**Portable fusion splicer for optical fibre**

**Who and why**
- Field technicians join single-mode fibre in streets, cabinets and homes. They need a battery instrument that lines up two fibres by their cores, welds them and shrinks a protective sleeve over the joint.
- They also want to check light level and trace breaks without carrying a second instrument.

**Goals and targets**
- 8,000 a year.
- Closed size at most 160 wide x 235 deep x 145 mm high; mass at most 2.0 kg with battery.
- Cores lined up within 0.5 µm before welding.
- Every joint proof-pulled at 2 N.
- A 60 mm sleeve shrunk within 20 s.
- 100 joints with sleeves per charge, at one every two minutes.
- Picture at least 110 mm across the diagonal.
- Battery changed in the field without tools; release force at most 20 N.
- Red fault light of at least 10 mW.

**Must fit**
- Glass 125 µm; coatings 250 and 900 µm; drop cable 2 x 3 mm; cord 3 mm.
- Sleeves 40 and 60 mm long.
- SC, FC and ST plugs with 2.5 mm ferrules, for the meter and the fault light.
- Our 13.5 V, 4.8 A charger with a 5.5 x 2.1 mm plug. The instrument must also run from it with the battery out.
- Snap hooks of a shoulder strap. One hook may take the whole weight at a 3 g jerk.

**Use and environment**
- Outdoors, in wind and dust, from -10 to +50 °C.
- Survives a 0.75 m drop.
- No welding voltage while the splice area is open.
- Worn welding parts replaced on site with a hand key.

**Maker**
- We assemble, align and test in-house. Regional suppliers cover machining, castings, forgings, extrusions, sheet metal, plastics, rubber, powder metal, springs, optics, electronics, coatings and printing.

The designer's answer:

**What has to stay still**

The hardest number is 0.5 µm between cores. Everything that decides it, meaning grooves, microscopes and electrodes, should sit on one stiff piece that the housing can't twist. The other demands are heat, 2 N along the fibre, and hands working over the top. The strap gives the largest carrying load: 2.0 kg x 9.81 x 3 = 59 N on one ring.

I put the display in front, the splice point behind it and the sleeve heater across the back. The heater must hold cable straight at both ends of a 60 mm sleeve, so it becomes about 125 mm long and 28 mm deep. Turned lengthwise beside the splice point, it would take the 132 mm housing to 160 mm, and the bumpers would then break the width limit. Across the back it uses width I already have. The battery slides in under the display, and the main board and arc supply lie on the floor behind it.

**Seeing and moving the cores**

Two views at right angles are needed. A single microscope with a moving mirror would see them in turn and add a moving optical part. I use two microscopes, each 45 degrees from upright. Above the fibre they would have to swing away with the cover, and lose their relation to the grooves at each opening. So they hang below, in a vee cast into the base, and two lamps in the cover shine down into them. Each barrel slides ±1 mm in a brass bush to focus.

For alignment I could move one groove in both directions on stacked stages, but the lower stage would then carry the upper one's drive. Instead each groove moves along one viewing axis. The two halves become the same mechanism turned by 180 degrees, so most parts serve twice.

Each groove stands on a steel bell crank, hung on a 0.4 mm spring-steel leaf. A leaf has no play. An M4 x 0.5 spindle lifts the crank's foot 28 mm from the pivot, and the groove lies 37 mm from it. With 2,000 motor steps a turn and gears of 17 and 51 teeth, one step gives 0.5/2,000/3 x 37/28 = 0.11 µm. The spindle's ±0.55 mm gives ±0.73 mm at the groove. Over the leaf's 8 mm free length this bends it to 193,000 x 0.4 x (0.55/28)/(2 x 8) = 95 MPa, before preload, which is still to be worked out and added.

The fibre holders ride on sintered bronze stages, on two 4 mm rods each, with ±1.5 mm of travel. A 0.5 mm screw gives 0.25 µm a step. The stage spring pushes inward, the way the fibre pulls during the proof test, so the screw stays on one flank. At the outer end of travel it adds about 2.5 N, so the drive must deliver 4.5 N. Milled grooves in each holder take the two coatings, and a channel behind them takes drop cable or cord.

The electrodes are 3 mm apart, on a 5 kV supply. The nearest metal outside the arc circuit, the objective's nose, is 5.1 mm from the electrode and 4.4 mm at the end of the focus travel, still more than the gap. Glass-filled PBT mounts, pinned to milled pads, carry the electrodes. Two M2 screws free each cap for a change.

**Heat, battery and carrying**

The sleeve lies in a 0.6 mm aluminium trough with a 36 W foil stuck round it. The trough weighs about 1.8 g, so warming it by 200 K takes 1.8 x 0.9 x 200 = 324 J, or 9 s. The rest of the time goes to the sleeve. PPS carries the trough across an air gap, because the foil runs above 200 °C. The lid is clear polycarbonate, and a steel rack folds out behind for the hot joint.

Six 18650 cells, three in series and two in parallel, give 11.1 V x 5.2 Ah = 58 Wh. The side button moves a pin out of a notch, and a sprung plunger throws the pack 9 mm forward, off the main board's 6.5 mm blades. The button's spring reaches 7 N. Under the plunger's 10 N, friction of 0.3 at the pin and again at its arm's guide adds about 6 N.

The strap brackets are screwed through the housing into the cast base, so the plastic wall doesn't carry the strap alone.

**How the pieces are made**

At 8,000 a year, moulds pay for the housing. Body and frame are flame-retardant PC-ABS, painted. The body's wall runs from 1.9 mm at the rim to 3.4 mm at the floor, because its inner face has 1 degree of draft. The bumper and the boot with its corner feet are TPU. Keypads are compression-moulded silicone.

The base is die-cast A380, then milled, reamed and tapped, so that the bores for rods, bushes and spindle nuts relate to each other. Stages, groove stands and focus ears are sintered: 16,000 of each a year, with straight walls that suit pressing. Barrels, bushes and nuts are turned. Brackets, trough, leaves, rack and display stays are stamped and bent from one thickness each.

I buy the geared motors, objectives, cameras, zirconia grooves, electrodes, arc supply, display, cells, ports and connectors.

**Putting it together**

The body gets its keypad, ports, release button, boards and bay roof first. On the bench, the base gets stages, drives, microscopes, groove stands and electrode mounts. Both grooves are then bonded on a gauge lying in the electrode seats, so that fibre and arc cross. The cameras are centred on a fibre and bonded after that. Frame, deck, holders, heater and cover follow. This upper unit hangs over the open body while its leads are plugged in, then goes down and is screwed through the sides and the front. It lifts out whole for service and keeps its alignment. The pack slides in last.

**Check against the brief**

- **Size:** met, 143 x 210 x 129 mm over the bumper's screw bosses and the heater catches, where 160 x 235 x 145 is allowed.
- **Mass:** met, 1.77 kg by estimate against 2.0 kg.
- **Core alignment, 0.5 µm:** to be tested. The step is 0.11 µm, but image quality and gear backlash decide the result. The gears' 0.1 mm of play loses 0.1/(π x 25.5) x 0.5 x 37/28 = 0.0008 mm, or 0.8 µm, at the groove on each reversal, so the controller must always make its last approach from the same side. Only the feed stages have home sensors; focus and alignment rely on the image.
- **Proof pull:** to be tested. I estimate 3 N of grip on a 250 µm coating, which is a modest margin.
- **Sleeve in 20 s:** to be tested. 36 W for 20 s give 720 J, of which the trough takes 324 J and leaves at most 396 J for the sleeve. On a low pack at 9 V, an 11 V foil would fall to 36 x (9/11)² = 24 W and take 30 s. So the foil has 2 ohm, and the controller holds 36 W down to 9 V: it then needs √(36 x 2) = 8.5 V, which leaves 0.5 V for the leads, coil and switch.
- **100 joints:** to be tested. Each takes about 5 W x 120 s + 36 W x 20 s + 24 J for the arc = 1.34 kJ, and 208 kJ gives 155. The 5 W idle load is an estimate, and a pack at -10 °C gives less.
- **Picture:** met, 108 x 66 mm, 127 mm across for the 110 asked.
- **Battery change:** no tools, met. Release is about 13 N by estimate, to be tested.
- **Fault light:** met, rated 15 mW for at least 10.
- **Light level:** the meter port has an InGaAs photodiode. Its accuracy isn't shown and needs calibration and a test.
- **Fibres, cables, sleeves and plugs:** met. The grooves centre 125, 250 and 900 µm, the holders' channel takes 2 x 3 mm on edge or 3 mm round, the trough is 62 mm long, and the ports take 2.5 mm ferrules.
- **Charger:** the plug fits. Running without the pack is to be tested: the 56 W peak is below the charger's 65 W, but only while the foil is held at 36 W. Straight on 13.5 V it would draw 13.5/2 = 6.8 A, or 91 W, and plain on-off switching would pull that in pulses from a 4.8 A charger. So the main board feeds the foil through a step-down converter, whose coil and capacitors smooth the current to about 36/13.5 = 2.7 A.
- **Strap:** hooks fit the 14.4 mm wide ring. Strength is to be tested. The ring's bar wedges the bracket outward with 104 N, which bends and twists its plate between the screws. A 1.5 mm plate would reach 253 MPa, where 304 steel yields at 205, so the bracket is 2 mm thick. It bends to about 52 N x 9.5 mm / 4.9 mm³ = 101 MPa and twists to 52 N x 9.7 mm / 8.2 mm³ = 62 MPa, and the two make √(101² + 3 x 62²) = 147 MPa. The 2 mm ring reaches 30 N x 5.5 mm / 0.785 mm³ = 210 MPa, so it is bent from hard-drawn wire. Hung from one ring, the instrument also tips until the pull points away from the wall, so both directions need the test.
- **Wind, dust, temperature and drop:** to be tested. The cover and port flap keep out draughts and dust, but I claim no sealing grade. There is no fan, so all heat leaves through the walls.
- **No welding voltage when open:** to be tested. With one sensor, a single fault could leave the arc live under an open cover. So two magnets in the shut cover each face a sensor of their own, and each sensor works its own switch on the main board. The two switches stand in series in the arc supply's feed, need no software and stay open without a signal, so one stuck sensor, shorted switch or broken lead can't leave it live. The test must set each of these faults in turn.
- **Worn parts:** met, with a 1.5 mm hex key for the electrode caps' M2 screws.

The model shows the main board bare, without the heater's converter and the arc supply's two switches.

design.py (build123d, millimetres) builds the pieces and their assembly, and ends with product, the parts list, where each made piece names the folder of its shop programs. Its other words: bodies: what moves as one, the first standing still; joins: how the copies of a body hold; joints: a tree, each at 0 in the pose drawn; stops: copies that meet at the end of a range; couples: gears, screws, belts and cables; followers: pushed along until they touch; springs: their two ends; cables: drawn only; order: each copy with the way it comes from, and how far; show: about six seconds of the product at work; limbs: a latch, tab or flap that bends as part of its piece; yearly: how many are made in a year; spec: the ratings, loads, sizes and flows of such a product; tools: tool points with their payload. Part 1 of 3:

FILE: design.py
"""Portable six-motor core-alignment fusion splicer for optical fibre."""
from functools import cache
from math import acos, atan2, cos, degrees, pi, radians, sin, sqrt, tan

from build123d import *


# Housing
HALF_W, HALF_L, CORNER = 66, 100, 16
SOLE, FLOOR, SEAM, TOP, UNDER = 2, 4.5, 90, 95, 92.5  # heights: body's underside, its floor, its rim, frame's top and underside
RIM_WALL, DRAFT = 1.9, 1
SLOPE, PANEL_Z = 11, 94  # the display panel, and its height at y = 0
SCREEN, SCREEN_AT, BEZEL_T, PLATE_T = (108, 66), -44.5, 1, 3.2
SEAM_LINES, FRAME_GATE = (-70, 63.5), 20
BUMPER_T, BOOT_T, PAD_T = 4.5, 2.5, 4
SIDE_RING, REAR_RING, FRONT_RING_Z = (-62, 74), (67, 76), 66.5
STRAP_Y, STRAP_Z, STRAP_PITCH = 4, 74, 30
LEG_SCREW, SEAT_SCREW = (69, 53), (-64, 49.5)
PORT_Z, FLAP_Y, FLAP, FLAP_T, FLAP_RIM = 54, -57.4, (54.5, 19.5), 1.5, 2.4
PORTS, FLAP_STUD, PORT_FLOOR, PORT_SEAT, PORT_WALL = (-47, -66), -79.5, 62.3, 60.5, 1.4  # the well behind the flap
PORT_FLANGE, PORT_NOSE, PORT_BORE = (11, 1), (4.4, 2.8), (2.5, 4.2)  # across and long: the nose enters an SC, FC or ST plug, and its split sleeve grips the 2.5 mm ferrule
INLET, PILOT_LAMP = (-27, 65), (-34.5, 59)  # barrel socket 5.5 x 2.1
TOP_KEY, TOP_KEY_PITCH, TOP_KEY_Y, TOP_KEY_Z = (16, 7.5), 24.5, -91, 72
FRONT_KEY, FRONT_KEY_PITCH, FRONT_KEY_Z = (11, 6), 13.7, 55.5
MAT_T, WEB_T, PCB_T = 2.1, 0.4, 1.6
DISPLAY_T, STAY_T, STAY_W, STAY_HOLE, STAY_X, STAY_START, STAY_LEGS, STAY_BENDS, STAY_SCREWS = 3, 0.8, 7, 2.5, 51, -93, (7, 1.5, 77.5, 9), (45, SLOPE - 45, -SLOPE), (-89.7, -1.5)
TOP_KEY_PLUG, FRONT_KEY_PLUG, GAUGE_PLUG = (12, 2.5), (-14, 3), (21.6, 3)  # on their boards
MAIN_BOARD, MAIN_AT, MAIN_Z, MAIN_HOLES = (112, 92), 24, 11, (50, 40)
ARC_UNIT_Y, ARC_UNIT_EARS = 84, 28
HEADERS = {"feed 1": (50, -22), "focus 1": (50, 20), "align 1": (50, -1), "feed 2": (-50, 20), "focus 2": (-50, -22), "align 2": (-50, -1), "heater": (36, 40), "arc": (18, 40),
           "lamps": (4, 40), "sensors": (-22, 40), "lids": (-36, 40), "top keys": (-6, -40), "front keys": (-21, -40), "optics": (-36, -40), "inlet": (11.5, -38.5),
           "display": (-22, -25), "camera 1": (12, 28), "camera 2": (-22, 28)}  # on the main board
# Battery pack and its release
PACK_W, PACK_FRONT, PACK_REAR, PACK_LOW, PACK_SEAM, PACK_TOP, PACK_WALL = 49.3, -101, -25, 5.5, 36.5, 50, 2
PACK_JACK_X, GAUGE_Z, GAUGE_LAMPS, GAUGE_KEY = -40, 42.8, (-5, 0, 5, 10, 30), 38.5
GAUGE_AT, GAUGE_HOLES, GAUGE_SEAT = (16, -89.3), (-21, 15), 42.2
EJECT_AT, EJECT_D, EJECT_HEAD, EJECT_GUIDE, EJECT_THROW, EJECT_SPARE = (31, 42.5), 4, (8, 1.5), (-8, 0), 9, 0.3
CLIP_GROOVE, CLIP_T = 3.2, 0.6  # for a DIN 6799 clip
DOCK_X, DOCK_Z, DOCK_ROW, OVERTRAVEL, BLADES = 35, 16.6, -42, 1.5, [3.96 * (k - 1.5) for k in range(4)]
BLADE_REACH, SOCKET_FLANGE = (5.5, 5.5, 4.5, 6.5), (21, 11, 1.2)  # charge, plus, thermistor, minus: minus makes first and the thermistor last
SOCKET, SOCKET_L = 9, 11  # the barrel sockets' body
ROOF_Z, ROOF_T, ROOF_POSTS = PACK_TOP + 0.3, 2, (57.3, INLET[0])
BUTTON_AT, BUTTON, BUTTON_TRAVEL, LATCH_X, LATCH_D, LATCH_HOLE, SEAT_X = (-44, 44.5), (19, 20), 3.5, 38.2, 4, 3.95, 53
# Wind cover
PIVOT_Z, COVER_TOP, COVER_WALL, ARM, ARM_R, ARM_LEAN = 97.7, 124.2, 2, (54.2, 60.9), 4.3, 27
COVER_OPEN = 90 + ARM_LEAN  # the arms' front faces then lie on the frame
LUG_X, PIVOT_PLATE_T, PIVOT_PLATE_HOLE, PIVOT_PLATE = 61.5, 1, 3.2, [(-4.2, -5.1, 0.8), (4.2, -3.5, 4), (4.2, 4.2, 4), (-4.2, 4.2, 4)]
PIVOT_D, PIVOT_L = 4.5, 12  # the tapped sleeve on which each arm turns
LAMP_WAY = (-40.5, 8)  # for the lamps' leads
NAMEPLATE, NAMEPLATE_T, NAMEPLATE_Y = (90, 20), 0.8, 36.5
COVER_MAGNET, SECOND_SENSOR, COVER_SEAT = (55, 55), (-55, 48), 5.1  # the right magnet holds the cover, the two on the left each tell a sensor of their own that it is shut
# Splicing mechanism, measured from the point where the fibres meet
FIBRE_Y, FIBRE_Z, VIEW_ANGLE = 33, 103.5, 45
BASE_TOP, BASE_T, BASE_L, VEE_IN, VEE_OUT, VEE_W = -23, 3, 49, 42, 46.5, 23.5
POSTS, CABLE_WAYS, OPENING, EARTH_AT = (47, 23), (36, 33), (114, 39.6), (20, 44)
ROD_Y, ROD_Z, STAGE_X, STAGE_TOP, FEED, FEED_Y, FEED_FACE = 5, -16.5, (29, 54), -5, 1.5, -14.5, 37.5
HOME_SENSOR, HOME_AT, HOME_Z = (5, 4, 3), (STAGE_X[1], 12), -20  # it faces the stage's side, whose end passes it in the middle of the travel
LEAD, SCREW_END, MOTOR_HOLES, MOTOR_SEATS = 0.5, 20.5, 4.5, (3, VEE_OUT - VEE_IN, VEE_OUT - VEE_IN)
FOCUS, FOCUS_X, EAR, BUSH, BUSH_D, BUSH_COLLAR = 1, 16, (30, 34.5), (35.5, 53.5), 13.96, 15.5
BARREL_D, BARREL_PLAY, BARREL_SEAT = 11, 0.04, 9.96
STAND_X, STAND_W, STAND_FOOT, FLEX_AT, PUSH_AT, ALIGN = 12.5, 7, 32, 37, 28, 0.55
# Alignment drive: 2000 steps a turn of the geared motor, 3 to 1 and a pitch of 0.5 move a groove 0.11 micron a step
MODULE, PINION_TEETH, WHEEL_TEETH, BACKLASH, PINION_Z, WHEEL_Z = 0.5, 17, 51, 0.1, (6.7, 11.2), (7.7, 10.2)
SPINDLE_D, SPINDLE_PITCH, SPINDLE_NOSE, SPINDLE_HEAD_D, SPINDLE_HEAD = 4, 0.5, 3, 6, (7, 12)
NUT_D, NUT_COLLAR, NUT_Z = 7.03, 8.5, (-5, VEE_OUT - VEE_IN)
LEAF_T, LEAF_R, LEAF_LEGS, LEAF_UPPER, LEAF_LOWER = 0.4, 1.6, (20, 12), (23, 28.5), (5.5, 10.5)
GROOVE_X, GROOVE, SEAT_FROM = 6.5, (6, 7, 3), 6  # the ceramic overhangs its steel seat, which stays 5 from the electrodes
GROOVE_SHIFT, CAMERA_SHIFT = 0.5, 1.2  # room to each side for setting a groove and a camera before they are bonded
HOLDER_X, HOLDER_NOSE, HOLDER_BODY, HOLDER_HINGE, HOLDER_OPEN = 31, 14, (19, 54), (13, 2.5), 102
HOLDER_MAGNET, HOLDER_SCREWS, HOLDER_PINS = (HOLDER_X, -7.5), [(46.5, 5.5), (46.5, -5.5)], [(39, 5.8), (39, -5.8)]
DOWEL_SLOT = (2.7, 2.02)  # for a holder's second dowel
COATING_VEES, JACKET_X = ((HOLDER_NOSE, 0.18), (19, 0.64)), 24  # start and depth of the 90 degree grooves for 250 and 900 micron coatings; start of the cable channel
ARC_GAP, COLLAR, CAP_Y, CAP_SCREWS, CAP_RIBS, CAP_GAP = 3, (16, 22), 19, 10, 5.5, 0.1
TOWER, MOUNT_Y, MOUNT_Z, MOUNT_W, MOUNT_PINS, MOUNT_SCREWS, MOUNT_FOOT = (27, 8.4), 22.5, -14.5, 5.4, 27, 32, 2
LAMP_AT, BRIDGE_Z, BRIDGE_SCREWS, PRESSER_HEAD = 15, 14, 15, 8.1
# Sleeve heater
HEAT_Y, HEAT_TOP, WELL_Z, TROUGH_SCREWS, HEAT_FEET, FOOT_TOP, FOOT_SEAT = 80, 117, 107.5, (35.5, 4.4), (56.5, 71), 99, 97.5
HEAT_END, SCOOP_X, SCOOP_AT, SCOOP_R = 62.4, 53.5, (82.2, 100), 6
HEAT_HINGE, HEAT_OPEN, HEAT_ROOF, KNUCKLE_R, HINGE_LUGS, HINGE_LUG_T, LID_LUG = (91, 120.5), 109, 124, 2.2, (41, 54), 1.4, 31.35
CATCH_AT, CATCH_Z, CLAMP_MAGNET, CLAMP_PAD_X = (30, 71.7), 124.5, (42.3, 73.3), 49
CLAMP_X, CLAMP_Y, CLAMP_FIN, CLAMP_SKIRT, CLAMP_TONGUE = (38.8, 64.5), (67, 69), 120.3, 114.2, 108.5
HEAT_POST, ELEMENT_T, HEAT_PIN_HOLE, SLEEVE_Z, CHANNEL_W = (0, 88), 0.25, 1.98, 112, 4.4
RACK_PIVOT, RACK_T, RACK_W, RACK_HOLE, RACK_BEAD, RACK_BEAD_Y = (92.5, 113.5), 1.5, 60, 3.2, (65, 3, 0.8), -2.3
RACK_HEAD, RACK_SHOULDER, RACK_SHANK = (5.5, 1.6), (3, RACK_T + 0.5), (2.6, 5)  # across and long
TROUGH_T, TROUGH_LEGS = 0.6, (4.4, 4.4, 4.4)
STRAP_T, STRAP_LEGS, STRAP_BENDS, TONGUE_W, RING_D, RING_R, RING_BEND, RING_AT = 2, (7.5, 4.1, 1.5), (30, -100), 11, 2, 8.2, 2.5, (67.1, 64.3)
PADS = {"Holder pad": (9, 3, 1.5), "Cable pad": (14, 4, 2), "Clamp pad": (7, 4, 4)}  # rubber of 70 Shore A for the fibre, soft foam for jackets
PAD_AT, CABLE_PAD_AT = (HOLDER_NOSE + 5, 0, -0.5), (33, 0, 0.7)  # the shut lid bears on its rubber pad, clear of the magnet below
CLAMP_SQUEEZE = 1  # of each foam pad under a shut heater clamp
PILOT, MAGNET_SEAT, HOLDER_SEAT, MAGNET_GAP = 1.8, 4.1, 6.1, 0.2  # holes for 2.2 mm thread-forming screws and for 4 and 6 mm magnets; the air between two magnets

CUT, KEEP, SIDES = Mode.SUBTRACT, Mode.INTERSECT, (1, -1)
PLANES = {"x": Plane.YZ, "y": Plane.XZ, "z": Plane.XY}
PANEL = Pos(0, 0, PANEL_Z) * Rot(SLOPE, 0, 0)
SPLICE = Pos(0, FIBRE_Y, FIBRE_Z)
TURNS = [Rot(0, 0, 0), Rot(0, 0, 180)]  # the mechanism is two like halves
VIEW = Rot(VIEW_ANGLE - 180, 0, 0)  # z runs down one microscope, y down the other


def panel(y, below=0):
    return PANEL_Z + y * tan(radians(SLOPE)) - below


def inside(z, half=HALF_W):
    """The body's drafted inner face at height z."""
    return half - RIM_WALL - (SEAM - z) * tan(radians(DRAFT))


def pair(u, v):
    return [(u, v), (-u, v)]


def four(u, v, v0=0):
    return pair(u, v0 + v) + pair(u, v0 - v)


def keys(pitch, v=0):
    return [((k - 1.5) * pitch, v) for k in range(4)]


def mirrored(points):
    return points + [(-u, *rest) for u, *rest in points[::-1]]


def pull(sketch, axis, a, b, at, draft=0, mode=Mode.ADD, frame=Pos()):
    """Extrudes a sketch along an axis from a to b at each place; draft narrows it toward b."""
    sign = -1 if axis == "y" else 1
    solid = Solid.extrude(sketch.face(), (0, 0, sign * (b - a)))
    if draft:
        solid = solid.draft(solid.faces().sort_by(Axis.Z)[1:-1], Plane(origin=(0, 0, 0), z_dir=(0, 0, sign * (b - a))), draft)
    add([frame * PLANES[axis].location * Pos(u, v, sign * a) * solid for u, v in at or [(0, 0)]], mode=mode)


def block(axis, a, b, size, *at, r=0, **how):
    with BuildSketch() as s:
        RectangleRounded(*size, r) if r else Rectangle(*size)
    pull(s, axis, a, b, at, **how)


def slot(axis, a, b, size, *at, **how):
    with BuildSketch() as s:
        SlotOverall(*size)
    pull(s, axis, a, b, at, **how)


def rod(axis, a, b, d, *at, **how):
    with BuildSketch() as s:
        Circle(d / 2)
    pull(s, axis, a, b, at, **how)


def outline(points):
    """A closed sketch; a third number rounds that corner."""
    with BuildSketch() as s:
        turn = sum(p[0] * q[1] - p[1] * q[0] for p, q in zip(points, points[1:] + points[:1]))
        Polygon(*[p[:2] for p in (points if turn > 0 else points[::-1])], align=None)
        for u, v, r in (p for p in points if len(p) == 3):
            fillet(s.vertices().sort_by_distance((u, v))[0], r)
    return s


def prism(axis, a, b, points, *at, **how):
    pull(outline(points), axis, a, b, at, **how)


def plan(a, b, grow=0, **how):
    """The housing's outline, grown all round."""
    block("z", a, b, (2 * (HALF_W + grow), 2 * (HALF_L + grow)), r=CORNER + grow, **how)


def turned(points, mode=Mode.ADD):
    add(Solid.revolve(Plane.XZ * outline(points).face(), 360, Axis.Z), mode=mode)


def folded(t, r, legs, bends):
    """The section of a strip that starts along u: its straight legs, and the bends between them."""
    at, way, upper, lower = Vector(0, t / 2), Vector(1, 0), [(0, t)], [(0, 0)]
    for leg, before, after in zip(legs, (0, *bends), (*bends, 0)):
        at += way * (leg + (r + t / 2) * sum(tan(radians(abs(a) / 2)) for a in (before, after)))
        mitre = way.rotate(Axis.Z, 90 + after / 2) * (t / 2 / cos(radians(after / 2)))
        for edge, p, inner in ((upper, at + mitre, after > 0), (lower, at - mitre, after < 0)):
            edge.append((p.X, p.Y, r if inner else r + t) if after else (p.X, p.Y))
        way = way.rotate(Axis.Z, after)
    return lower + upper[::-1]


def brim(part, slope=0.6):
    """The edges round the faces that look up."""
    edges = [e for f in part.faces() if f.normal_at().Z > slope for e in f.edges()]
    return [e for e in edges if edges.count(e) == 1]


def bore(holes):
    """Holes given as (place, diameter, depth, kind), each entering along its place's z."""
    add([place * Solid.make_cylinder(d / 2, depth) for place, d, depth, _ in holes], mode=CUT)


def aim(at, way):
    return Plane(at, z_dir=way).location


# Housing
SEAM_PATH = [(-110, panel(-110, 4.6)), (3, SEAM), (110, SEAM)]
STRAP_SCREWS = [(STRAP_Y + s * STRAP_PITCH / 2, STRAP_Z) for s in SIDES]
BASE_SCREWS = [*STRAP_SCREWS, LEG_SCREW, REAR_RING]
FLAP_AT, PORT_TUB = (FLAP_Y, PORT_Z), [v + 2 * PORT_WALL for v in FLAP]
FRONT_BOARD_Y = MAT_T - inside(FRONT_KEY_Z, HALF_L)


def make_body():
    with BuildPart() as p:
        plan(SOLE, SEAM)
        plan(SEAM, FLOOR, -RIM_WALL, draft=DRAFT, mode=CUT)
        fillet(p.edges().group_by(Axis.Z)[1], 0.9)
        prism("x", -70, 70, SEAM_PATH + [(110, 110), (-110, 110)], mode=CUT)
        for s in SIDES:
            slot("x", s * HALF_W, s * (HALF_W + 0.7), (46, 12), (39, 61), draft=45)  # stiffening bead
            prism("z", 20, 85, [(s * (HALF_W - 0.3), 0), (s * (HALF_W + 0.2), 0.6), (s * (HALF_W + 0.2), -0.6)], *[(0, y) for y in SEAM_LINES], mode=CUT)
            # holder for the front key board
            prism("z", PACK_TOP + 0.3, 60, [(s * x, FRONT_BOARD_Y + y) for x, y in ((34.8, -3.5), (34.8, 3.5), (29.5, 3.5), (29.5, 1.7), (32.6, 1.7), (32.6, -3.5))], draft=0.5)
        block("z", PACK_TOP + 0.3, 53, (4, 6), *pair(31.7, FRONT_BOARD_Y - 0.2))
        prism("y", -HALF_L - 1, -HALF_L + 4.5, mirrored([(PACK_W + 0.3, FLOOR), (PACK_W + 0.3, PACK_TOP + 0.3, 8.3)]), mode=CUT)
        slot("y", -HALF_L, -HALF_L + 3, (FRONT_KEY[0] + 0.6, FRONT_KEY[1] + 0.6), *keys(FRONT_KEY_PITCH, FRONT_KEY_Z), mode=CUT)
        rod("y", -HALF_L, -HALF_L + 3, 2.6, (0, FRONT_RING_Z), mode=CUT)
        rod("x", -70, 70, 3.4, *BASE_SCREWS, mode=CUT)
        rod("x", -70, 70, 2.6, SIDE_RING, mode=CUT)
        block("x", 60, 70, (BUTTON[0] + 0.6, BUTTON[1] + 0.6), BUTTON_AT, r=2.3, mode=CUT)
        for d, at in ((3.4, SEAT_SCREW), (7.1, INLET), (3.1, PILOT_LAMP)):
            rod("x", 60, 70, d, at, mode=CUT)
        slot("x", -60, -70, [v + 0.2 for v in PORT_TUB], FLAP_AT, mode=CUT)
        # rails, guides and stops for the pack, and bosses for the main board and the arc unit
        block("z", FLOOR, PACK_LOW, (2, 68), *pair(38, -61))
        block("z", FLOOR, 18, (2, 64), *pair(PACK_W + 0.9, -57.5), draft=0.5)
        fillet([e for e in p.edges().filter_by(Axis.Y) if abs(e.center().Z - FLOOR) < 0.01 and abs(abs(e.center().X) - PACK_W) < 2 and e.length > 60], 0.8)
        block("z", FLOOR, 8.5, (32, 2), *pair(34, PACK_REAR + OVERTRAVEL + 0.5), draft=0.5)
        bosses = four(*MAIN_HOLES, MAIN_AT) + pair(ARC_UNIT_EARS, ARC_UNIT_Y)
        rod("z", FLOOR, MAIN_Z, 6.2, *bosses, draft=DRAFT)
        rod("z", MAIN_Z, FLOOR - 1.2, 2.3, *bosses, mode=CUT)
        # hollow posts for the bay's roof, tied to the walls
        rod("z", FLOOR, ROOF_Z, 6.6, *pair(*ROOF_POSTS), draft=0.5)
        block("z", FLOOR, ROOF_Z - 1, (5, 1.9), *pair(ROOF_POSTS[0] + 4.4, ROOF_POSTS[1]), draft=0.5)
        rod("z", SOLE, ROOF_Z - 10.5, 3.9, *pair(*ROOF_POSTS), draft=0.5, mode=CUT)
        rod("z", ROOF_Z, ROOF_Z - 8.5, PILOT, *pair(*ROOF_POSTS), mode=CUT)
    return p.part


FRAME_UNDER = [(-110, panel(-110, PLATE_T / cos(radians(SLOPE)))), (-6, panel(-6, PLATE_T / cos(radians(SLOPE)))), (-1, 91.3), (5, UNDER), (110, UNDER)]
BEZEL = mirrored([(63.4, -7), (63.4, -99.8, 13.5)])
KEY_SCREWS = pair(TOP_KEY_PITCH, TOP_KEY_Y + 1)
STAY = folded(STAY_T, STAY_T, STAY_LEGS, STAY_BENDS)
STAY_Z = panel(STAY_START + STAY[-3][0], (PLATE_T + DISPLAY_T) / cos(radians(SLOPE))) - STAY[-3][1]  # its long leg lies on the display's back
STAY_SEATS = [(y, STAY_Z + rise) for y, rise in zip(STAY_SCREWS, (STAY_T, STAY[len(STAY) // 2][1]))]

def make_top_frame():
    with BuildPart() as p:
        plan(68, 102, draft=0.5)
        prism("x", -70, 70, SEAM_PATH + [(110, 101), (90, 101, 10), (73, TOP), (58, TOP), (53, 97.3), (8, 97.3), (4, panel(4)), (-110, panel(-110))], mode=KEEP)
        with BuildPart(mode=CUT):  # the floor between the rims
            plan(110, 90, -2.3, draft=0.5)
            prism("x", -70, 70, [(-2, panel(-2)), (5, TOP), (110, TOP), (110, 110), (-2, 110)], mode=KEEP)
        with BuildPart(mode=CUT):
            plan(68, 100, -2.2, draft=0.5)
            prism("x", -70, 70, FRAME_UNDER + [(110, 60), (-110, 60)], mode=KEEP)
        with BuildPart(mode=CUT):  # recess for the bezel
            prism("z", 60, 100, mirrored([(63.7, -6.4), (63.7, -98.2, 13.5)]))
            block("z", -BEZEL_T, 5, (140, 220), frame=PANEL, mode=KEEP)
        block("z", 70, 100, (SCREEN[0] + 1, SCREEN[1] + 0.6), (0, SCREEN_AT * cos(radians(SLOPE)) + 0.4), mode=CUT)
        block("z", 90, 100, OPENING, (0, FIBRE_Y), r=3, mode=CUT)
        block("z", 90, 100, (2 * MOUNT_SCREWS + 8, 2 * MOUNT_Y + MOUNT_W + 0.6), (0, FIBRE_Y), r=2, mode=CUT)  # clear of the electrode mounts
        prism("x", -47, 47, [(-97, TOP_KEY_Z), (-85.5, TOP_KEY_Z), (-85.2, panel(-85.2, 2.5)), (-97, panel(-97, 2.5))])  # seat for the keypad
        slot("z", 70, 80, (TOP_KEY[0] + 0.6, TOP_KEY[1] + 0.6), *keys(TOP_KEY_PITCH, TOP_KEY_Y), mode=CUT)
        rod("z", TOP_KEY_Z, TOP_KEY_Z - MAT_T, 4.4, *KEY_SCREWS)
        rod("z", UNDER, UNDER - 5, 5, *pair(*HEAT_FEET), draft=DRAFT)
        for y, z in STAY_SEATS:  # bosses for the display's stays
            rod("z", panel(y, 2), z, 4.8, *pair(STAY_X, y), draft=DRAFT)
            rod("z", z, z + 6.2, PILOT, *pair(STAY_X, y), mode=CUT)
        for s in SIDES:
            ledge = PIVOT_Z - ARM_R  # the open cover's arm lies on it, and turns in the hollow behind
            prism("x", s * (ARM[0] - 1.5), s * 64, [(-6.1, 90), (-6, ledge), (4.4, ledge), (4.4, UNDER), (2, 91)])
            prism("x", s * (ARM[0] - 0.4), s * LUG_X, [(-3.4, ledge - 0.4), (2.2, ledge - 0.4), (4.4, TOP + 0.1), (-3.5, TOP + 0.1)], mode=CUT)
            for face, side in ((63.3, [(-9, 91), (-9, panel(-9, 0.1)), (-4.7, panel(-4.7), 2.5), (-4.4, PIVOT_Z + 4.5, 4.2), (4.4, PIVOT_Z + 4.5, 4.2), (5, 94)]),
                               (LUG_X, [(-4.1, 92), (-3.9, PIVOT_Z + 4, 3.8), (3.9, PIVOT_Z + 4, 3.8), (4.1, 93.5)])):
                with BuildPart():  # pivot lug, and its step for the cover's arm
                    prism("x", s * 60, s * HALF_W, side)
                    prism("y", -10, 10, [(s * face, 91), (s * 70, 91), (s * 70, 104), (s * (face + 0.13), 104)], mode=KEEP)
            with BuildPart():  # fibre guide
                prism("x", s * 60, s * 70, mirrored([(9.3, TOP), (7, 102.5, 0.6), (4.2, 102.5), (3.9, 105, 0.6), (2.5, 105, 0.6), (2.3, FIBRE_Z - 1.5)]), (FIBRE_Y, 0))
                block("z", TOP, 107, (1.6, 30), (s * 64.7, FIBRE_Y), draft=0.6, mode=KEEP)
            block("z", panel(SIDE_RING[0], 2.2), SIDE_RING[1] - 4, (4.4, 8), (s * (inside(SIDE_RING[1]) - 2.15), SIDE_RING[0]), draft=DRAFT)  # screw tab
            rod("x", s * 57, s * 65, PILOT, SIDE_RING, mode=CUT)
        block("z", TOP_KEY_Z + 1, FRONT_RING_Z - 3.7, (8, 4.4), (0, 2.15 - inside(FRONT_RING_Z, HALF_L)), draft=DRAFT)
        rod("y", -99, -92, PILOT, (0, FRONT_RING_Z), mode=CUT)
        rod("x", -70, 70, PIVOT_D - 0.04, (0, PIVOT_Z), mode=CUT)
        rod("z", 60, 100, PILOT, *KEY_SCREWS, *pair(*HEAT_FEET), mode=CUT)
        rod("z", 90, 100, 3.4, *four(*POSTS, FIBRE_Y), mode=CUT)
        rod("z", 90, 100, 2.5, HEAT_POST, pair(*COVER_MAGNET)[1], mode=CUT)  # for the heater's third screw and the first cover sensor's leads
        slot("z", 90, 100, (16, 6), (0, HEAT_Y), mode=CUT)  # way for the heater's leads
        rod("z", 90, 100, 5, LAMP_WAY, mode=CUT)
    return p.part


def make_display_stay():
    with BuildPart() as p:
        prism("y", -STAY_W / 2, STAY_W / 2, STAY)
        rod("z", -1, 30, STAY_HOLE, *[(y - STAY_START, 0) for y in STAY_SCREWS], mode=CUT)
    return p.part


def make_bumper():
    out = HALF_W + BUMPER_T
    with BuildPart() as p:
        plan(55, 101, BUMPER_T)
        prism("x", -75, 75, [(-110, panel(-110, 12.6)), (-20, 78.2), (-8, 80), (55, 80), (60, 77), (110, 77), (110, 100), (90, 100, 10), (73, 93.5), (58, 93.5), (53, 96.3),
                             (9, 96.3), (4, panel(4, 0.8)), (-110, panel(-110, 0.8))], mode=KEEP)
        for s in SIDES:
            prism("z", 55, 101, [(s * (out - 1.3), -1.6), (s * (out - 1.3), 1.6), (s * (out + 0.5), 3.2), (s * (out + 0.5), -3.2)], *[(0, y) for y in (-79, -51, -41.5, -32, -23, -14)], mode=CUT)
            prism("z", 55, 101, [(s * (out + 0.2), 57), (s * (out - 1), 60), (s * (out - 1), 72), (s * (out + 0.2), 75)], mode=CUT)  # the corner stands proud as a pad
            slot("x", s * out, s * (out + 1), (49, 9.5), (32.5, 88), draft=30)
            rod("x", s * out, s * (out + 1), 9.5, (1, 85.5), draft=20)
            rod("x", s * HALF_W, s * (out + 1), 9.5, SIDE_RING, REAR_RING)
            rod("x", s * (HALF_W + 1.2), s * 75, 6, SIDE_RING, REAR_RING, mode=CUT)
            prism("y", -HALF_L - BUMPER_T + 1, -110, [(s * 9.5, 71), (s * 37, 71), (s * 36, 66.5), (s * 30, 66.5), (s * 28, 64.5), (s * 6.5, 64.5)], mode=CUT)
        prism("z", 55, 100, mirrored([(1.6, 1.3), (3.2, -0.5)]), *pair(47, -HALF_L - BUMPER_T), mode=CUT)
        rod("y", -HALF_L, -HALF_L - BUMPER_T - 0.8, 9.5, (0, FRONT_RING_Z))
        rod("y", -HALF_L - 1.2, -110, 6, (0, FRONT_RING_Z), mode=CUT)
        rod("y", -90, -110, 2.6, (0, FRONT_RING_Z), mode=CUT)
        rod("x", -75, 75, 2.6, SIDE_RING, mode=CUT)
        rod("x", -75, 75, 3.4, REAR_RING, mode=CUT)
        plan(50, 105, mode=CUT)
        block("y", HALF_L, HALF_L + 0.6, (12, 6), (FRAME_GATE, SEAM + 1), draft=45, mode=CUT)  # clears the frame's gate
    return p.part


def make_boot():
    pad_end, grooves, groove_pitch, pocket_pitch = 73, 6, 3.4, 19
    with BuildPart() as p:
        plan(0, 55, PAD_T)
        fillet(p.edges().group_by(Axis.Z)[0], 1.5)
        block("z", 0, 55, (150, 2 * (HALF_L + PAD_T - 0.8)), mode=KEEP)
        with BuildPart(mode=CUT):  # ribbed corners, and a band under their rim
            for k in range(grooves):
                block("z", 6 + k * groove_pitch, 7.7 + k * groove_pitch, (30, 40), *four(PACK_W + 19.5, pad_end + 25, 3))
            plan(0, 55, PAD_T - 1.6, mode=CUT)
        with BuildPart(mode=CUT):
            for s, top in ((-1, 30), (1, 46.5)):
                block("z", 26.4, top, (30, 40), *pair(PACK_W + 17.5, s * (pad_end + 21.5)))
            plan(0, 55, PAD_T - 0.8, mode=CUT)
        for s in SIDES:
            face = s * (HALF_W + BOOT_T)
            block("x", face, s * 75, (2 * pad_end, 120), mode=CUT)
            block("x", face - s * 0.9, s * 75, (14, 12), *[(1.5 + k * pocket_pitch, 18) for k in range(-3, 4)], r=1, mode=CUT)
            prism("x", face - s * 0.9, s * 75, [(15, 28, 1), (70, 28, 1), (70, 43.5, 1)], mode=CUT)
            prism("x", -PACK_W - 0.5, PACK_W + 0.5, [(s * (HALF_L + y), z) for y, z in ((BOOT_T - 0.5, -1), (BOOT_T - 0.5, 60), (9, 60), (9, -1))], mode=CUT)
        prism("x", -75, 75, [(-110, 32.5), (-2, 32.5, 40), (pad_end, 49, 20), (110, 49), (110, 60), (-110, 60)], mode=CUT)
        prism("y", -90, -110, mirrored([(PACK_W + 0.5, PACK_LOW - 0.5, 3), (PACK_W + 0.5, 60)]), mode=CUT)
        plan(SOLE, 60, mode=CUT)
        for axis, half in (("x", pad_end), ("y", PACK_W + 0.5)):  # the corner pads reach under the body as feet
            prism(axis, -110, 110, mirrored([(half + 2, -1), (half, SOLE)]), mode=CUT)
    return p.part


def make_bezel():
    with BuildPart() as p:
        prism("z", -BEZEL_T, 0, BEZEL)
        block("z", -2, 1, (SCREEN[0] + 0.4, SCREEN[1] + 0.4), (0, SCREEN_AT), r=0.5, mode=CUT)
        slot("z", -2, 1, (TOP_KEY[0] + 0.8, TOP_KEY[1] + 0.8), *keys(TOP_KEY_PITCH, BEZEL_KEYS), mode=CUT)
    return p.part


BEZEL_KEYS = round(TOP_KEY_Y / cos(radians(SLOPE)) - 0.1, 1)


def keypad(key, pitch, height, size):
    """Four keys on thin webs; the mat's face is z = 0, and each switch stands in a pocket below."""
    with BuildPart() as p:
        block("z", -MAT_T, 0, size, r=1.5)
        slot("z", -MAT_T, -WEB_T, (key[0] + 1.6, key[1] + 1.8), *keys(pitch), mode=CUT)
        slot("z", 0, height, key, *keys(pitch), draft=DRAFT)
    return p.part


def make_top_keypad():
    with BuildPart() as p:
        add(keypad(TOP_KEY, TOP_KEY_PITCH, 8, (94, 11.6)))
        block("z", 0, 5, (100, 20), frame=Pos(0, 0, panel(TOP_KEY_Y) + 2 - TOP_KEY_Z) * Rot(SLOPE, 0, 0), mode=CUT)
        fillet([e for f in p.faces().sort_by(Axis.Z)[-4:] for e in f.edges()], 0.7)
        rod("z", -3, 1, 4.5, *[(x, y - TOP_KEY_Y) for x, y in KEY_SCREWS], mode=CUT)
        prism("z", -3, 1, mirrored([(4.3, -7), (2.2, -2)]), mode=CUT)
        block("z", -3, 1, (8.4, 5), (0, -4.6), mode=CUT)
    return p.part


def make_front_keypad():
    with BuildPart() as p:
        add(keypad(FRONT_KEY, FRONT_KEY_PITCH, 4.6, (57, 9.8)))
        fillet(p.edges().group_by(Axis.Z)[-1], 0.7)
    return p.part


FLAP_FACE = -HALF_W - FLAP_T


def make_port_frame():
    """A thin rim round the flap; the well behind it carries both ports."""
    with BuildPart() as p:
        slot("x", -HALF_W, FLAP_FACE, [v + 2 * FLAP_RIM for v in FLAP], FLAP_AT, draft=8)
        slot("x", -HALF_W, -PORT_SEAT, PORT_TUB, FLAP_AT, draft=0.5)
        slot("x", FLAP_FACE, -PORT_FLOOR, FLAP, FLAP_AT, draft=DRAFT, mode=CUT)
        fillet(p.faces().filter_by(Axis.X).sort_by(Axis.X)[-2].edges(), 0.7)
        rod("x", -60, -70, 8.2, *[(y, PORT_Z) for y in PORTS], mode=CUT)
        rod("x", -60, -70, 3, (FLAP_STUD, PORT_Z), mode=CUT)
    return p.part


def make_port_flap():
    ports, stud, nose = [(y, PORT_Z) for y in PORTS], (FLAP_STUD, PORT_Z), -PORT_FLOOR - PORT_FLANGE[1]
    with BuildPart() as p:
        slot("x", FLAP_FACE, -HALF_W, [v - 0.6 for v in FLAP], FLAP_AT, draft=3)
        block("x", FLAP_FACE, FLAP_FACE - 1.2, (8.5, 4.4), (-42.5, PORT_Z - FLAP[1] / 2), r=0.8, draft=3)  # finger tab
        rod("x", -HALF_W, nose - 0.2, PORT_NOSE[0] + 2.4, *ports, draft=3)  # cups grip the ports' noses
        rod("x", nose, nose - PORT_NOSE[1] - 0.1, PORT_NOSE[0] - 0.2, *ports, mode=CUT)
        rod("x", -HALF_W, -PORT_FLOOR, 4.6, stud, draft=DRAFT)  # barbed tether
        rod("x", -PORT_FLOOR, -PORT_SEAT + 0.1, 3, stud)
        rod("x", -PORT_SEAT + 0.1, -PORT_SEAT + 2.6, 4, stud, draft=20)
    return p.part


STRAP_PLATE, STRAP_H = 40, 7.4


def make_strap_bracket():
    """It lies on z = 0; the tongue runs along x and traps the ring against the wall."""
    with BuildPart() as p:
        prism("y", -TONGUE_W / 2, TONGUE_W / 2, folded(STRAP_T, 0.75 * STRAP_T, STRAP_LEGS, STRAP_BENDS), (-STRAP_H / 2, 0))
        block("z", 0, STRAP_T, (STRAP_H, STRAP_PLATE), r=2.5)
        rod("z", 0, STRAP_T, 3.3, (0, STRAP_PITCH / 2), (0, -STRAP_PITCH / 2), mode=CUT)
    return p.part


def make_d_ring():
    """Bent from hard-drawn wire."""
    run = RING_R - RING_BEND
    with BuildPart() as p:
        with BuildLine(Plane.YZ) as wire:
            Line((0.2, 0), (run, 0))
            RadiusArc((run, 0), (RING_R, -RING_BEND), RING_BEND)
            ThreePointArc((RING_R, -RING_BEND), (0, -RING_BEND - RING_R), (-RING_R, -RING_BEND))
            RadiusArc((-RING_R, -RING_BEND), (-run, 0), RING_BEND)
            Line((-run, 0), (-0.2, 0))
        with BuildSketch(Plane.XZ.offset(-0.2)):
            Circle(RING_D / 2)
        sweep(path=wire.wire())
    return p.part


# Battery pack
@cache
def pack_form(end, r, inset=0):
    """Half of the pack, from its seam to the height end."""
    way = 1 if end > PACK_SEAM else -1
    with BuildPart() as p:
        block("z", PACK_SEAM, end - way * inset, (2 * (PACK_W - inset), PACK_REAR - PACK_FRONT - 2 * inset), (0, (PACK_FRONT + PACK_REAR) / 2), draft=DRAFT)
        fillet(p.edges().filter_by(Axis.Y).group_by(Axis.Z)[-1 if way > 0 else 0], r - inset)
        if inset:
            fillet([e for f in p.faces().sort_by(Axis.Y)[::len(p.faces()) - 1] for e in f.edges() if abs(e.center().Z - PACK_SEAM) > 0.1], inset / 2)
    return p.part


JACK_BACK = PACK_FRONT + PACK_WALL + SOCKET_L + 0.7


def make_pack_case():
    with BuildPart() as p:
        add(pack_form(PACK_LOW, 5))
        add(pack_form(PACK_LOW, 5, PACK_WALL), mode=CUT)
        for s in SIDES:  # tongues locate the lid for welding
            prism("y", -78, -32, [(s * (PACK_W - x), PACK_SEAM + z) for x, z in ((1, -6), (1, 0), (1.1, 1.5), (2.02, 1.5), (2, 0))])
        rod("y", PACK_FRONT, PACK_FRONT + 3, 7.05, (PACK_JACK_X, PACK_SEAM), mode=CUT)
        block("z", PACK_LOW, PACK_LOW + 4, (20, 2.6), (33, PACK_FRONT), r=1, draft=DRAFT, mode=CUT)  # nail grip
        # a window with a seat for the connector's flange, and ribs under and behind the charge socket
        block("y", PACK_REAR, PACK_REAR - 3, (18.1, 8.1), (DOCK_X, DOCK_Z), mode=CUT)
        block("y", PACK_REAR, PACK_REAR - SOCKET_FLANGE[2], (SOCKET_FLANGE[0] + 0.2, SOCKET_FLANGE[1] + 0.2), (DOCK_X, DOCK_Z), mode=CUT)
        block("z", PACK_LOW + PACK_WALL, PACK_SEAM - SOCKET / 2, (1.6, 12.6), (PACK_JACK_X, JACK_BACK - 6), draft=0.5)
        block("z", PACK_LOW + PACK_WALL, PACK_SEAM - 2, (13, 1.7), (PACK_JACK_X - 1.1, JACK_BACK), draft=0.5)
    return p.part


def make_pack_lid():
    y, lane, r = BUTTON_AT[0], LATCH_X - BUTTON_TRAVEL, LATCH_D / 2
    end = y - r - OVERTRAVEL - 0.4
    posts = [(GAUGE_AT[0] + x, GAUGE_AT[1]) for x in GAUGE_HOLES]
    with BuildPart() as p:
        add(pack_form(PACK_TOP, 8))
        add(pack_form(PACK_TOP, 8, PACK_WALL), mode=CUT)
        # latch track: a ramp, a lane and a notch for the pin
        prism("z", PACK_TOP - 1.5, PACK_TOP - 5, [(lane - r - 2.3, PACK_REAR - 1), (lane - r - 2.3, end - 1.6), (LATCH_X + r + 2.3, end - 1.6), (LATCH_X + r + 2.3, PACK_REAR - 1)], draft=DRAFT)
        prism("z", PACK_TOP, PACK_TOP - 3.3, [(lane - r - 0.7, PACK_REAR + 1), (lane - r - 0.7, end), (LATCH_X + r + 0.5, end), (LATCH_X + r + 0.5, y + r + 0.06), (lane + r + 0.5, y + r + 0.06),
                                                (lane + r + 0.5, y + 6), (LATCH_X + r + 1, PACK_REAR + 1)], draft=DRAFT, mode=CUT)
        block("z", PACK_TOP - 1.5, PACK_SEAM + SOCKET / 2 + 0.05, (1.3, 12.4), (PACK_JACK_X, JACK_BACK - 6), draft=0.5)  # ribs over and behind the charge socket
        block("z", PACK_TOP - 1.5, PACK_SEAM + 2, (7, 1.4), (PACK_JACK_X, JACK_BACK), draft=0.5)
        block("z", PACK_SEAM, PACK_SEAM + 1.6, (2 * PACK_W - 1.9, 47), (0, -55), mode=CUT)
        rod("z", PACK_TOP - 1, GAUGE_SEAT, 4.6, *posts, draft=DRAFT)
        rod("z", GAUGE_SEAT, PACK_TOP - 1.5, PILOT, *posts, mode=CUT)
        slot("y", PACK_FRONT + 0.5, PACK_FRONT, (56, 10), (17.5, GAUGE_Z), mode=CUT)  # the gauge's field
        rod("y", PACK_FRONT, PACK_FRONT + 3, 3.2, *[(x, GAUGE_Z) for x in GAUGE_LAMPS], mode=CUT)
        rod("y", PACK_FRONT, PACK_FRONT + 3, 6.8, (GAUGE_KEY, GAUGE_Z), mode=CUT)
        rod("y", PACK_FRONT, PACK_FRONT + 3, 7.05, (PACK_JACK_X, PACK_SEAM), mode=CUT)
    return p.part


GAUGE_LENS_Y = PACK_FRONT + PACK_WALL + 0.15


def make_gauge_lens():
    """Five light pipes and the test key on one translucent strip; the pipes are squeezed into their holes."""
    with BuildPart() as p:
        slot("z", -0.8, 0, (52, 8.6), (17.5, 0))
        rod("z", 0, 1.9, 3.4, *[(x, 0) for x in GAUGE_LAMPS])
        rod("z", 0, 2, 6.2, (GAUGE_KEY, 0))
    return p.part


EJECT_CLIP = EJECT_GUIDE[1] + EJECT_THROW - PACK_REAR
EJECTOR = [(0, 0), (EJECT_HEAD[0] / 2 - 0.3, 0), (EJECT_HEAD[0] / 2, 0.3), (EJECT_HEAD[0] / 2, EJECT_HEAD[1]), (EJECT_D / 2, EJECT_HEAD[1]),
           (EJECT_D / 2, EJECT_CLIP + 2), (EJECT_D / 2 - 0.4, EJECT_CLIP + 2.4), (0, EJECT_CLIP + 2.4)]


def make_ejector():  # a sprung plunger that pushes the freed pack off its blades and out far enough to grip
    with BuildPart() as p:
        turned(EJECTOR)
        turned([(r / 2, EJECT_CLIP + z) for r, z in ((CLIP_GROOVE, 0), (6, 0), (6, CLIP_T + 0.05), (CLIP_GROOVE, CLIP_T + 0.05))], CUT)
    return p.part


BUTTON_BACK, BUTTON_FLANGE, BUTTON_FACE = SEAT_X + BUTTON_TRAVEL, inside(BUTTON_AT[1] - 12), HALF_W + BUTTON_TRAVEL


def make_release_button():
    with BuildPart() as p:
        block("x", BUTTON_FLANGE, BUTTON_FACE, BUTTON, r=2, draft=0.5)
        block("x", BUTTON_FACE, BUTTON_FACE - 0.5, (15, 16), r=1, draft=20, mode=CUT)
        block("x", BUTTON_FLANGE, BUTTON_FLANGE - 1.8, (21, 24), r=2)  # all behind the wall
        block("x", BUTTON_FLANGE - 1.8, BUTTON_BACK, BUTTON, r=2, draft=0.5)
        block("x", BUTTON_FLANGE - 1.8, LATCH_X - 4, (7.5, 4.2), (0, 9.6), draft=0.5)
        block("x", BUTTON_BACK, BUTTON_FACE - 2.2, (15, 14.6), r=1, draft=0.5, mode=CUT)
        rod("z", 5, 15, LATCH_HOLE, (LATCH_X, 0), mode=CUT)
    return p.part

def make_button_seat():
    screw = (SEAT_SCREW[0] - BUTTON_AT[0], SEAT_SCREW[1] - BUTTON_AT[1])
    with BuildPart() as p:
        prism("x", SEAT_X, SEAT_X - 2, [(10, -10, 2), (10, 7, 1), (-12, 7), (-15, 9, 2), (-33, 9, 1.5), (-33, 1, 1.5), (-10, -10, 2)])
        block("x", SEAT_X, BUTTON_FACE - 6, (14.6, 14.2), r=1.2, draft=0.5)
        block("x", BUTTON_FACE - 6, SEAT_X, (11, 10.6), r=3, draft=0.5, mode=CUT)
        rod("x", SEAT_X, SEAT_X + 2.5, 6.6, draft=5)
        rod("x", SEAT_X, inside(SEAT_SCREW[1]) - 0.02, 6.4, screw, draft=DRAFT)
        block("x", SEAT_X, SEAT_X + 4, (19.4, 2), screw, draft=0.5)  # web
        block("x", SEAT_X, inside(SEAT_SCREW[1] - 3) - 0.02, (2.4, 6), (screw[0] - 10, screw[1]), draft=0.5)  # heel on the wall
        rod("x", 70, 50, 2.3, screw, mode=CUT)
    return p.part


INLET_X = inside(INLET[1] - 2)
ROOF_LIP = [(-52, ROOF_Z), (-61, ROOF_Z + 5)]
LATCH_WAY = (ROOF_Z, ROOF_Z + 7, (24, 8.4), (LATCH_X + 3.8, BUTTON_AT[0]))
EJECT_STOP = PACK_REAR + EJECT_HEAD[1] + OVERTRAVEL + EJECT_SPARE


def make_bay_roof():
    """Holds the pack's rear down, guides the latch arm and the ejector, and backs the inlet socket."""
    top, y, half = ROOF_Z + ROOF_T, INLET[0], PACK_W + 1
    (x, z), (near, far) = EJECT_AT, EJECT_GUIDE
    with BuildPart() as p:
        prism("z", ROOF_Z, top, mirrored([(PORT_SEAT - 0.4, y + 6.2, 1), (PORT_SEAT - 0.4, y - 6.2, 1), (half, y - 6.2), (half, ROOF_LIP[0][0], 1)]))
        block("z", ROOF_Z, top, (6, 12.4), (59, y), r=1)
        prism("x", -44, 26, ROOF_LIP + [(v, z + ROOF_T) for v, z in ROOF_LIP[::-1]])  # leads the pack in
        block("z", top, ROOF_Z + 8.8, (22, 12), (half - 11.1, BUTTON_AT[0]), r=1, draft=DRAFT)
        fillet([e for e in p.edges() if abs(e.center().Z - top) < 0.01 and 27 < e.center().X < half - 0.5 and abs(e.center().Y - BUTTON_AT[0]) < 7], 0.8)
        block("z", *LATCH_WAY, draft=3, mode=CUT)
        # a channel for the ejector's spring, and two cross walls for its stem
        block("z", ROOF_Z, top, (10.6, far - y), (x, (far + y) / 2))
        block("z", ROOF_Z, z - 4.4, (10.6, far - EJECT_STOP), (x, (far + EJECT_STOP) / 2), draft=0.5)
        for a, b in ((y, near), (near + 2, far - 2)):
            block("z", z - 4.4, ROOF_Z, (6.8, b - a), (x, (a + b) / 2), r=0.8, draft=0.5, mode=CUT)
        rod("y", near - 1, far, EJECT_D + 0.3, EJECT_AT, mode=CUT)
        block("z", top, top + 5, (1.3, near - y + 5.3), *[(x + s * 4.2, (near + y - 5.3) / 2) for s in SIDES], draft=0.5)
        for s in SIDES:
            block("z", top, top + 5, (114, 1.3), (-3, y + s * 5.3), draft=0.5)
            block("z", top, INLET[1] + 1, (11, 1.5), (INLET_X - 7.4, y + s * 5.3), draft=0.5)
            block("z", top, INLET[1] - SOCKET / 2, (10, 2), (INLET_X - 7.2, y + s * 3.9), draft=0.5)
        block("z", top, INLET[1] - 1.5, (1.7, 11), (INLET_X - SOCKET_L - 0.8, y), draft=0.5)
        rod("z", ROOF_Z, top, 2.4, *pair(*ROOF_POSTS), mode=CUT)
    return p.part


# Wind cover
FIBRE_WAY = mirrored([(5.4, TOP - 1), (4, FIBRE_Z + 1.6, 0.8)])  # the fibre guide closes it, and 3 mm cord passes between its prongs
ARM_SIDE = [(y, PIVOT_Z + z, *r) for y, z, *r in ((16 * tan(radians(ARM_LEAN)) - ARM_R / cos(radians(ARM_LEAN)), 16), (-ARM_R / tan(radians(45 - ARM_LEAN / 2)), -ARM_R, ARM_R),
                                                  (1.5, -ARM_R), (3.3, TOP - PIVOT_Z), (8, TOP - PIVOT_Z), (8, 16))]
ARM_CORE = [(-2.7, 90), (-2.6, PIVOT_Z + 1), (0.4, 104.5), (7, 104.5), (7, 90)]
LUG_WAY = [(-6, 90), (-6, PIVOT_Z + 8), (4.5, PIVOT_Z + 2.7), (4.8, 90)]


def hood(w=0):
    prism("x", -70, 70, [(3.9 + w, TOP), (4.4 + w, COVER_TOP - w, 18 - w), (56 - 0.75 * w, COVER_TOP - w, 7 - w), (63.2 - w, 104, 10), (63.5 - w, TOP)])


def flanks(w=0):
    prism("y", -10, 70, mirrored([(63.2 - w, 90), (62.8 - w, 105 - 0.6 * w, 4 - w), (52.5 - 1.2 * w, 113.5 - 0.3 * w, 22), (45.5 - 1.15 * w, 127)]), mode=KEEP)


@cache
def cover_room(w):
    with BuildPart() as p:
        hood(w)
        flanks(w)
        fillet([e for f in p.faces() if abs(f.normal_at().X) < 1e-6 < f.center().Z - TOP for e in f.edges() if abs(e.center().X) > 30], w / 2)
    return p.part


def arm_core(s):
    with BuildPart() as p:
        prism("x", -70, 70, ARM_CORE)
        block("z", 90, 105, (3, 30), (s * sum(ARM) / 2, 0), draft=DRAFT, mode=KEEP)
    return p.part


def make_wind_cover():
    bosses, magnets = pair(BRIDGE_SCREWS, FIBRE_Y), [*pair(*COVER_MAGNET), SECOND_SENSOR]
    with BuildPart() as p:
        hood()
        for s in SIDES:
            with BuildPart():  # hinge arm
                prism("x", s * 50, s * 70, ARM_SIDE)
                prism("y", -10, 10, [(s * ARM[0], 93), (s * 70, 93), (s * 70, 115), (s * (ARM[0] + 0.2), 115)], mode=KEEP)
            block("z", TOP, 112.5, (6, 3), (s * (ARM[0] - 1.8), 5.2), draft=0.6)  # flat behind the screw's head
        flanks()
        block("x", -45, 45, (2.4, 2), (13.2, 121))  # grip ribs
        block("x", -45, 45, (1.6, 2.6), (5.8, 112.9))
        for s in SIDES:
            block("x", s * 10, s * 45, (1.8, 2.4), (8.8, 117.4))
            prism("x", s * ARM[1], s * 70, LUG_WAY, mode=CUT)
            add(arm_core(s), mode=CUT)
        add(cover_room(COVER_WALL), mode=CUT)
        rod("x", -70, 70, PIVOT_D + 0.2, (0, PIVOT_Z), mode=CUT)
        prism("x", -70, 70, FIBRE_WAY, (FIBRE_Y, 0), mode=CUT)
        # bosses for the lamp bridge and the magnets, and spigots for the pressers' springs
        rod("z", COVER_TOP - 1, FIBRE_Z + BRIDGE_Z, 4.8, *bosses, draft=DRAFT)
        rod("z", FIBRE_Z, COVER_TOP, PILOT, *bosses, mode=CUT)
        rod("z", COVER_TOP - 1, COVER_TOP - 4, 2.6, *pair(GROOVE_X, FIBRE_Y), draft=5)
        with BuildPart():
            rod("z", 116, TOP + 2.2, COVER_SEAT + 3.2, *magnets, draft=0.6)
            add(cover_room(1), mode=KEEP)
        rod("z", TOP, TOP + 4.2, COVER_SEAT, *magnets, mode=CUT)
        rod("z", TOP, 108, COVER_SEAT - 1, *magnets, draft=DRAFT, mode=CUT)
    return p.part


def make_pivot_plate():
    with BuildPart() as p:
        prism("z", 0, PIVOT_PLATE_T, PIVOT_PLATE)
        rod("z", 0, PIVOT_PLATE_T, PIVOT_PLATE_HOLE, mode=CUT)
    return p.part


def make_nameplate():
    with BuildPart() as p:
        block("z", 0, NAMEPLATE_T, NAMEPLATE, r=2)
    return p.part


LAMPS = [turn * VIEW * Pos(0, 0, -LAMP_AT) for turn in TURNS]
LAMP_HOLES = [(place, 3.1, 3, "drill") for place in LAMPS]


def make_lamp_bridge(drilled=True):
    ridge = LAMP_AT * sqrt(2) - BRIDGE_Z
    with BuildPart() as p:
        prism("x", -3.5, 3.5, mirrored([(ridge, BRIDGE_Z), (ridge + 6.8, BRIDGE_Z - 6.8), (ridge + 5.4, BRIDGE_Z - 8.2), (ridge - 0.8, BRIDGE_Z - 2)]))
        block("z", BRIDGE_Z, 0, (7, 40), draft=DRAFT, mode=KEEP)
        slot("z", BRIDGE_Z, BRIDGE_Z - 2, (2 * BRIDGE_SCREWS + 10, 10))
        rod("z", BRIDGE_Z - 2, 3.5, 8.4, *pair(GROOVE_X, 0), draft=DRAFT)
        rod("z", BRIDGE_Z, PRESSER_HEAD - 0.6, 5.6, *pair(GROOVE_X, 0), draft=DRAFT, mode=CUT)
        rod("z", 3.5, BRIDGE_Z, 3.3, *pair(GROOVE_X, 0), draft=0.6, mode=CUT)
        rod("z", 0, BRIDGE_Z, 2.5, *pair(BRIDGE_SCREWS, 0), mode=CUT)
        if drilled:
            bore(LAMP_HOLES)
    return p.part


def make_presser():
    with BuildPart() as p:
        rod("z", PRESSER_HEAD, 0, 3, draft=0.5)
        rod("z", PRESSER_HEAD, PRESSER_HEAD + 1.2, 4.8)
        rod("z", PRESSER_HEAD + 1.2, PRESSER_HEAD + 3.2, 2.6, draft=5)
    return p.part


# Splicing mechanism: all of it lies under the wind cover
FEED_MOTOR = Pos(FEED_FACE, FEED_Y, ROD_Z) * Rot(0, 90, 0)
FOCUS_MOTOR = VIEW * Pos(FOCUS_X, 0, VEE_OUT) * Rot(180, 0, 0)
GEAR_DROP = sqrt((MODULE * (PINION_TEETH + WHEEL_TEETH) / 2) ** 2 - STAND_X ** 2)
MICROMETER, ALIGN_MOTOR = (VIEW * Pos(x, VEE_IN, z) * Rot(-90, 0, 0) for x, z in ((STAND_X, PUSH_AT), (0, PUSH_AT - GEAR_DROP)))  # z runs out through the vee's wall
MESH = Rot(0, 0, degrees(atan2(-GEAR_DROP, STAND_X)))  # x points from the pinion to the wheel
HALF_HOLES = [
    *[(aim((STAGE_X[1] + FEED + 4.1, s * ROD_Y, ROD_Z), (-1, 0, 0)), d, depth, "ream") for s in SIDES for d, depth in ((4.02, 6), (3.98, 37))],  # a rod is tight in the inner lug only
    *[(aim((s * x, MOUNT_Y, MOUNT_Z), (0, 0, -1)), *hole) for s in SIDES for x, *hole in ((MOUNT_PINS, 1.98, 5, "ream"), (MOUNT_SCREWS, 2, 5, "tap"))],
    *[(motor * Pos(x, 0, t) * Rot(180, 0, 0), d, t + 0.5, "drill") for motor, t in zip((FEED_MOTOR, FOCUS_MOTOR, ALIGN_MOTOR), MOTOR_SEATS) for x, d in ((0, 4.2), (MOTOR_HOLES, 1.8), (-MOTOR_HOLES, 1.8))],
    (VIEW * Pos(0, 0, VEE_IN), 14, 6, "ream"), (MICROMETER, round(NUT_D), 6, "ream"),
    *[(VIEW * aim((STAND_X, VEE_IN, a), (0, 1, 0)), 2, 6, "tap") for a in LEAF_LOWER],
    *[(aim((POSTS[0], s * POSTS[1], UNDER - FIBRE_Z), (0, 0, -1)), 3, 16.5, "tap") for s in SIDES]]
BASE_HOLES = [(turn * place, *rest) for turn in TURNS for place, *rest in HALF_HOLES]
BASE_HOLES += [(aim((s * inside(z + 2), y - FIBRE_Y, z - FIBRE_Z), (-s, 0, 0)), 3, 7, "tap") for s in SIDES for y, z in BASE_SCREWS]
BASE_HOLES += [(aim((*EARTH_AT, BASE_TOP), (0, 0, -1)), 2, BASE_T + 1, "tap")]
MOUNT_PAD, MOUNT_PAD_X = (MOUNT_SCREWS - MOUNT_PINS + MOUNT_W + 0.6, MOUNT_W), (MOUNT_PINS + MOUNT_SCREWS) / 2
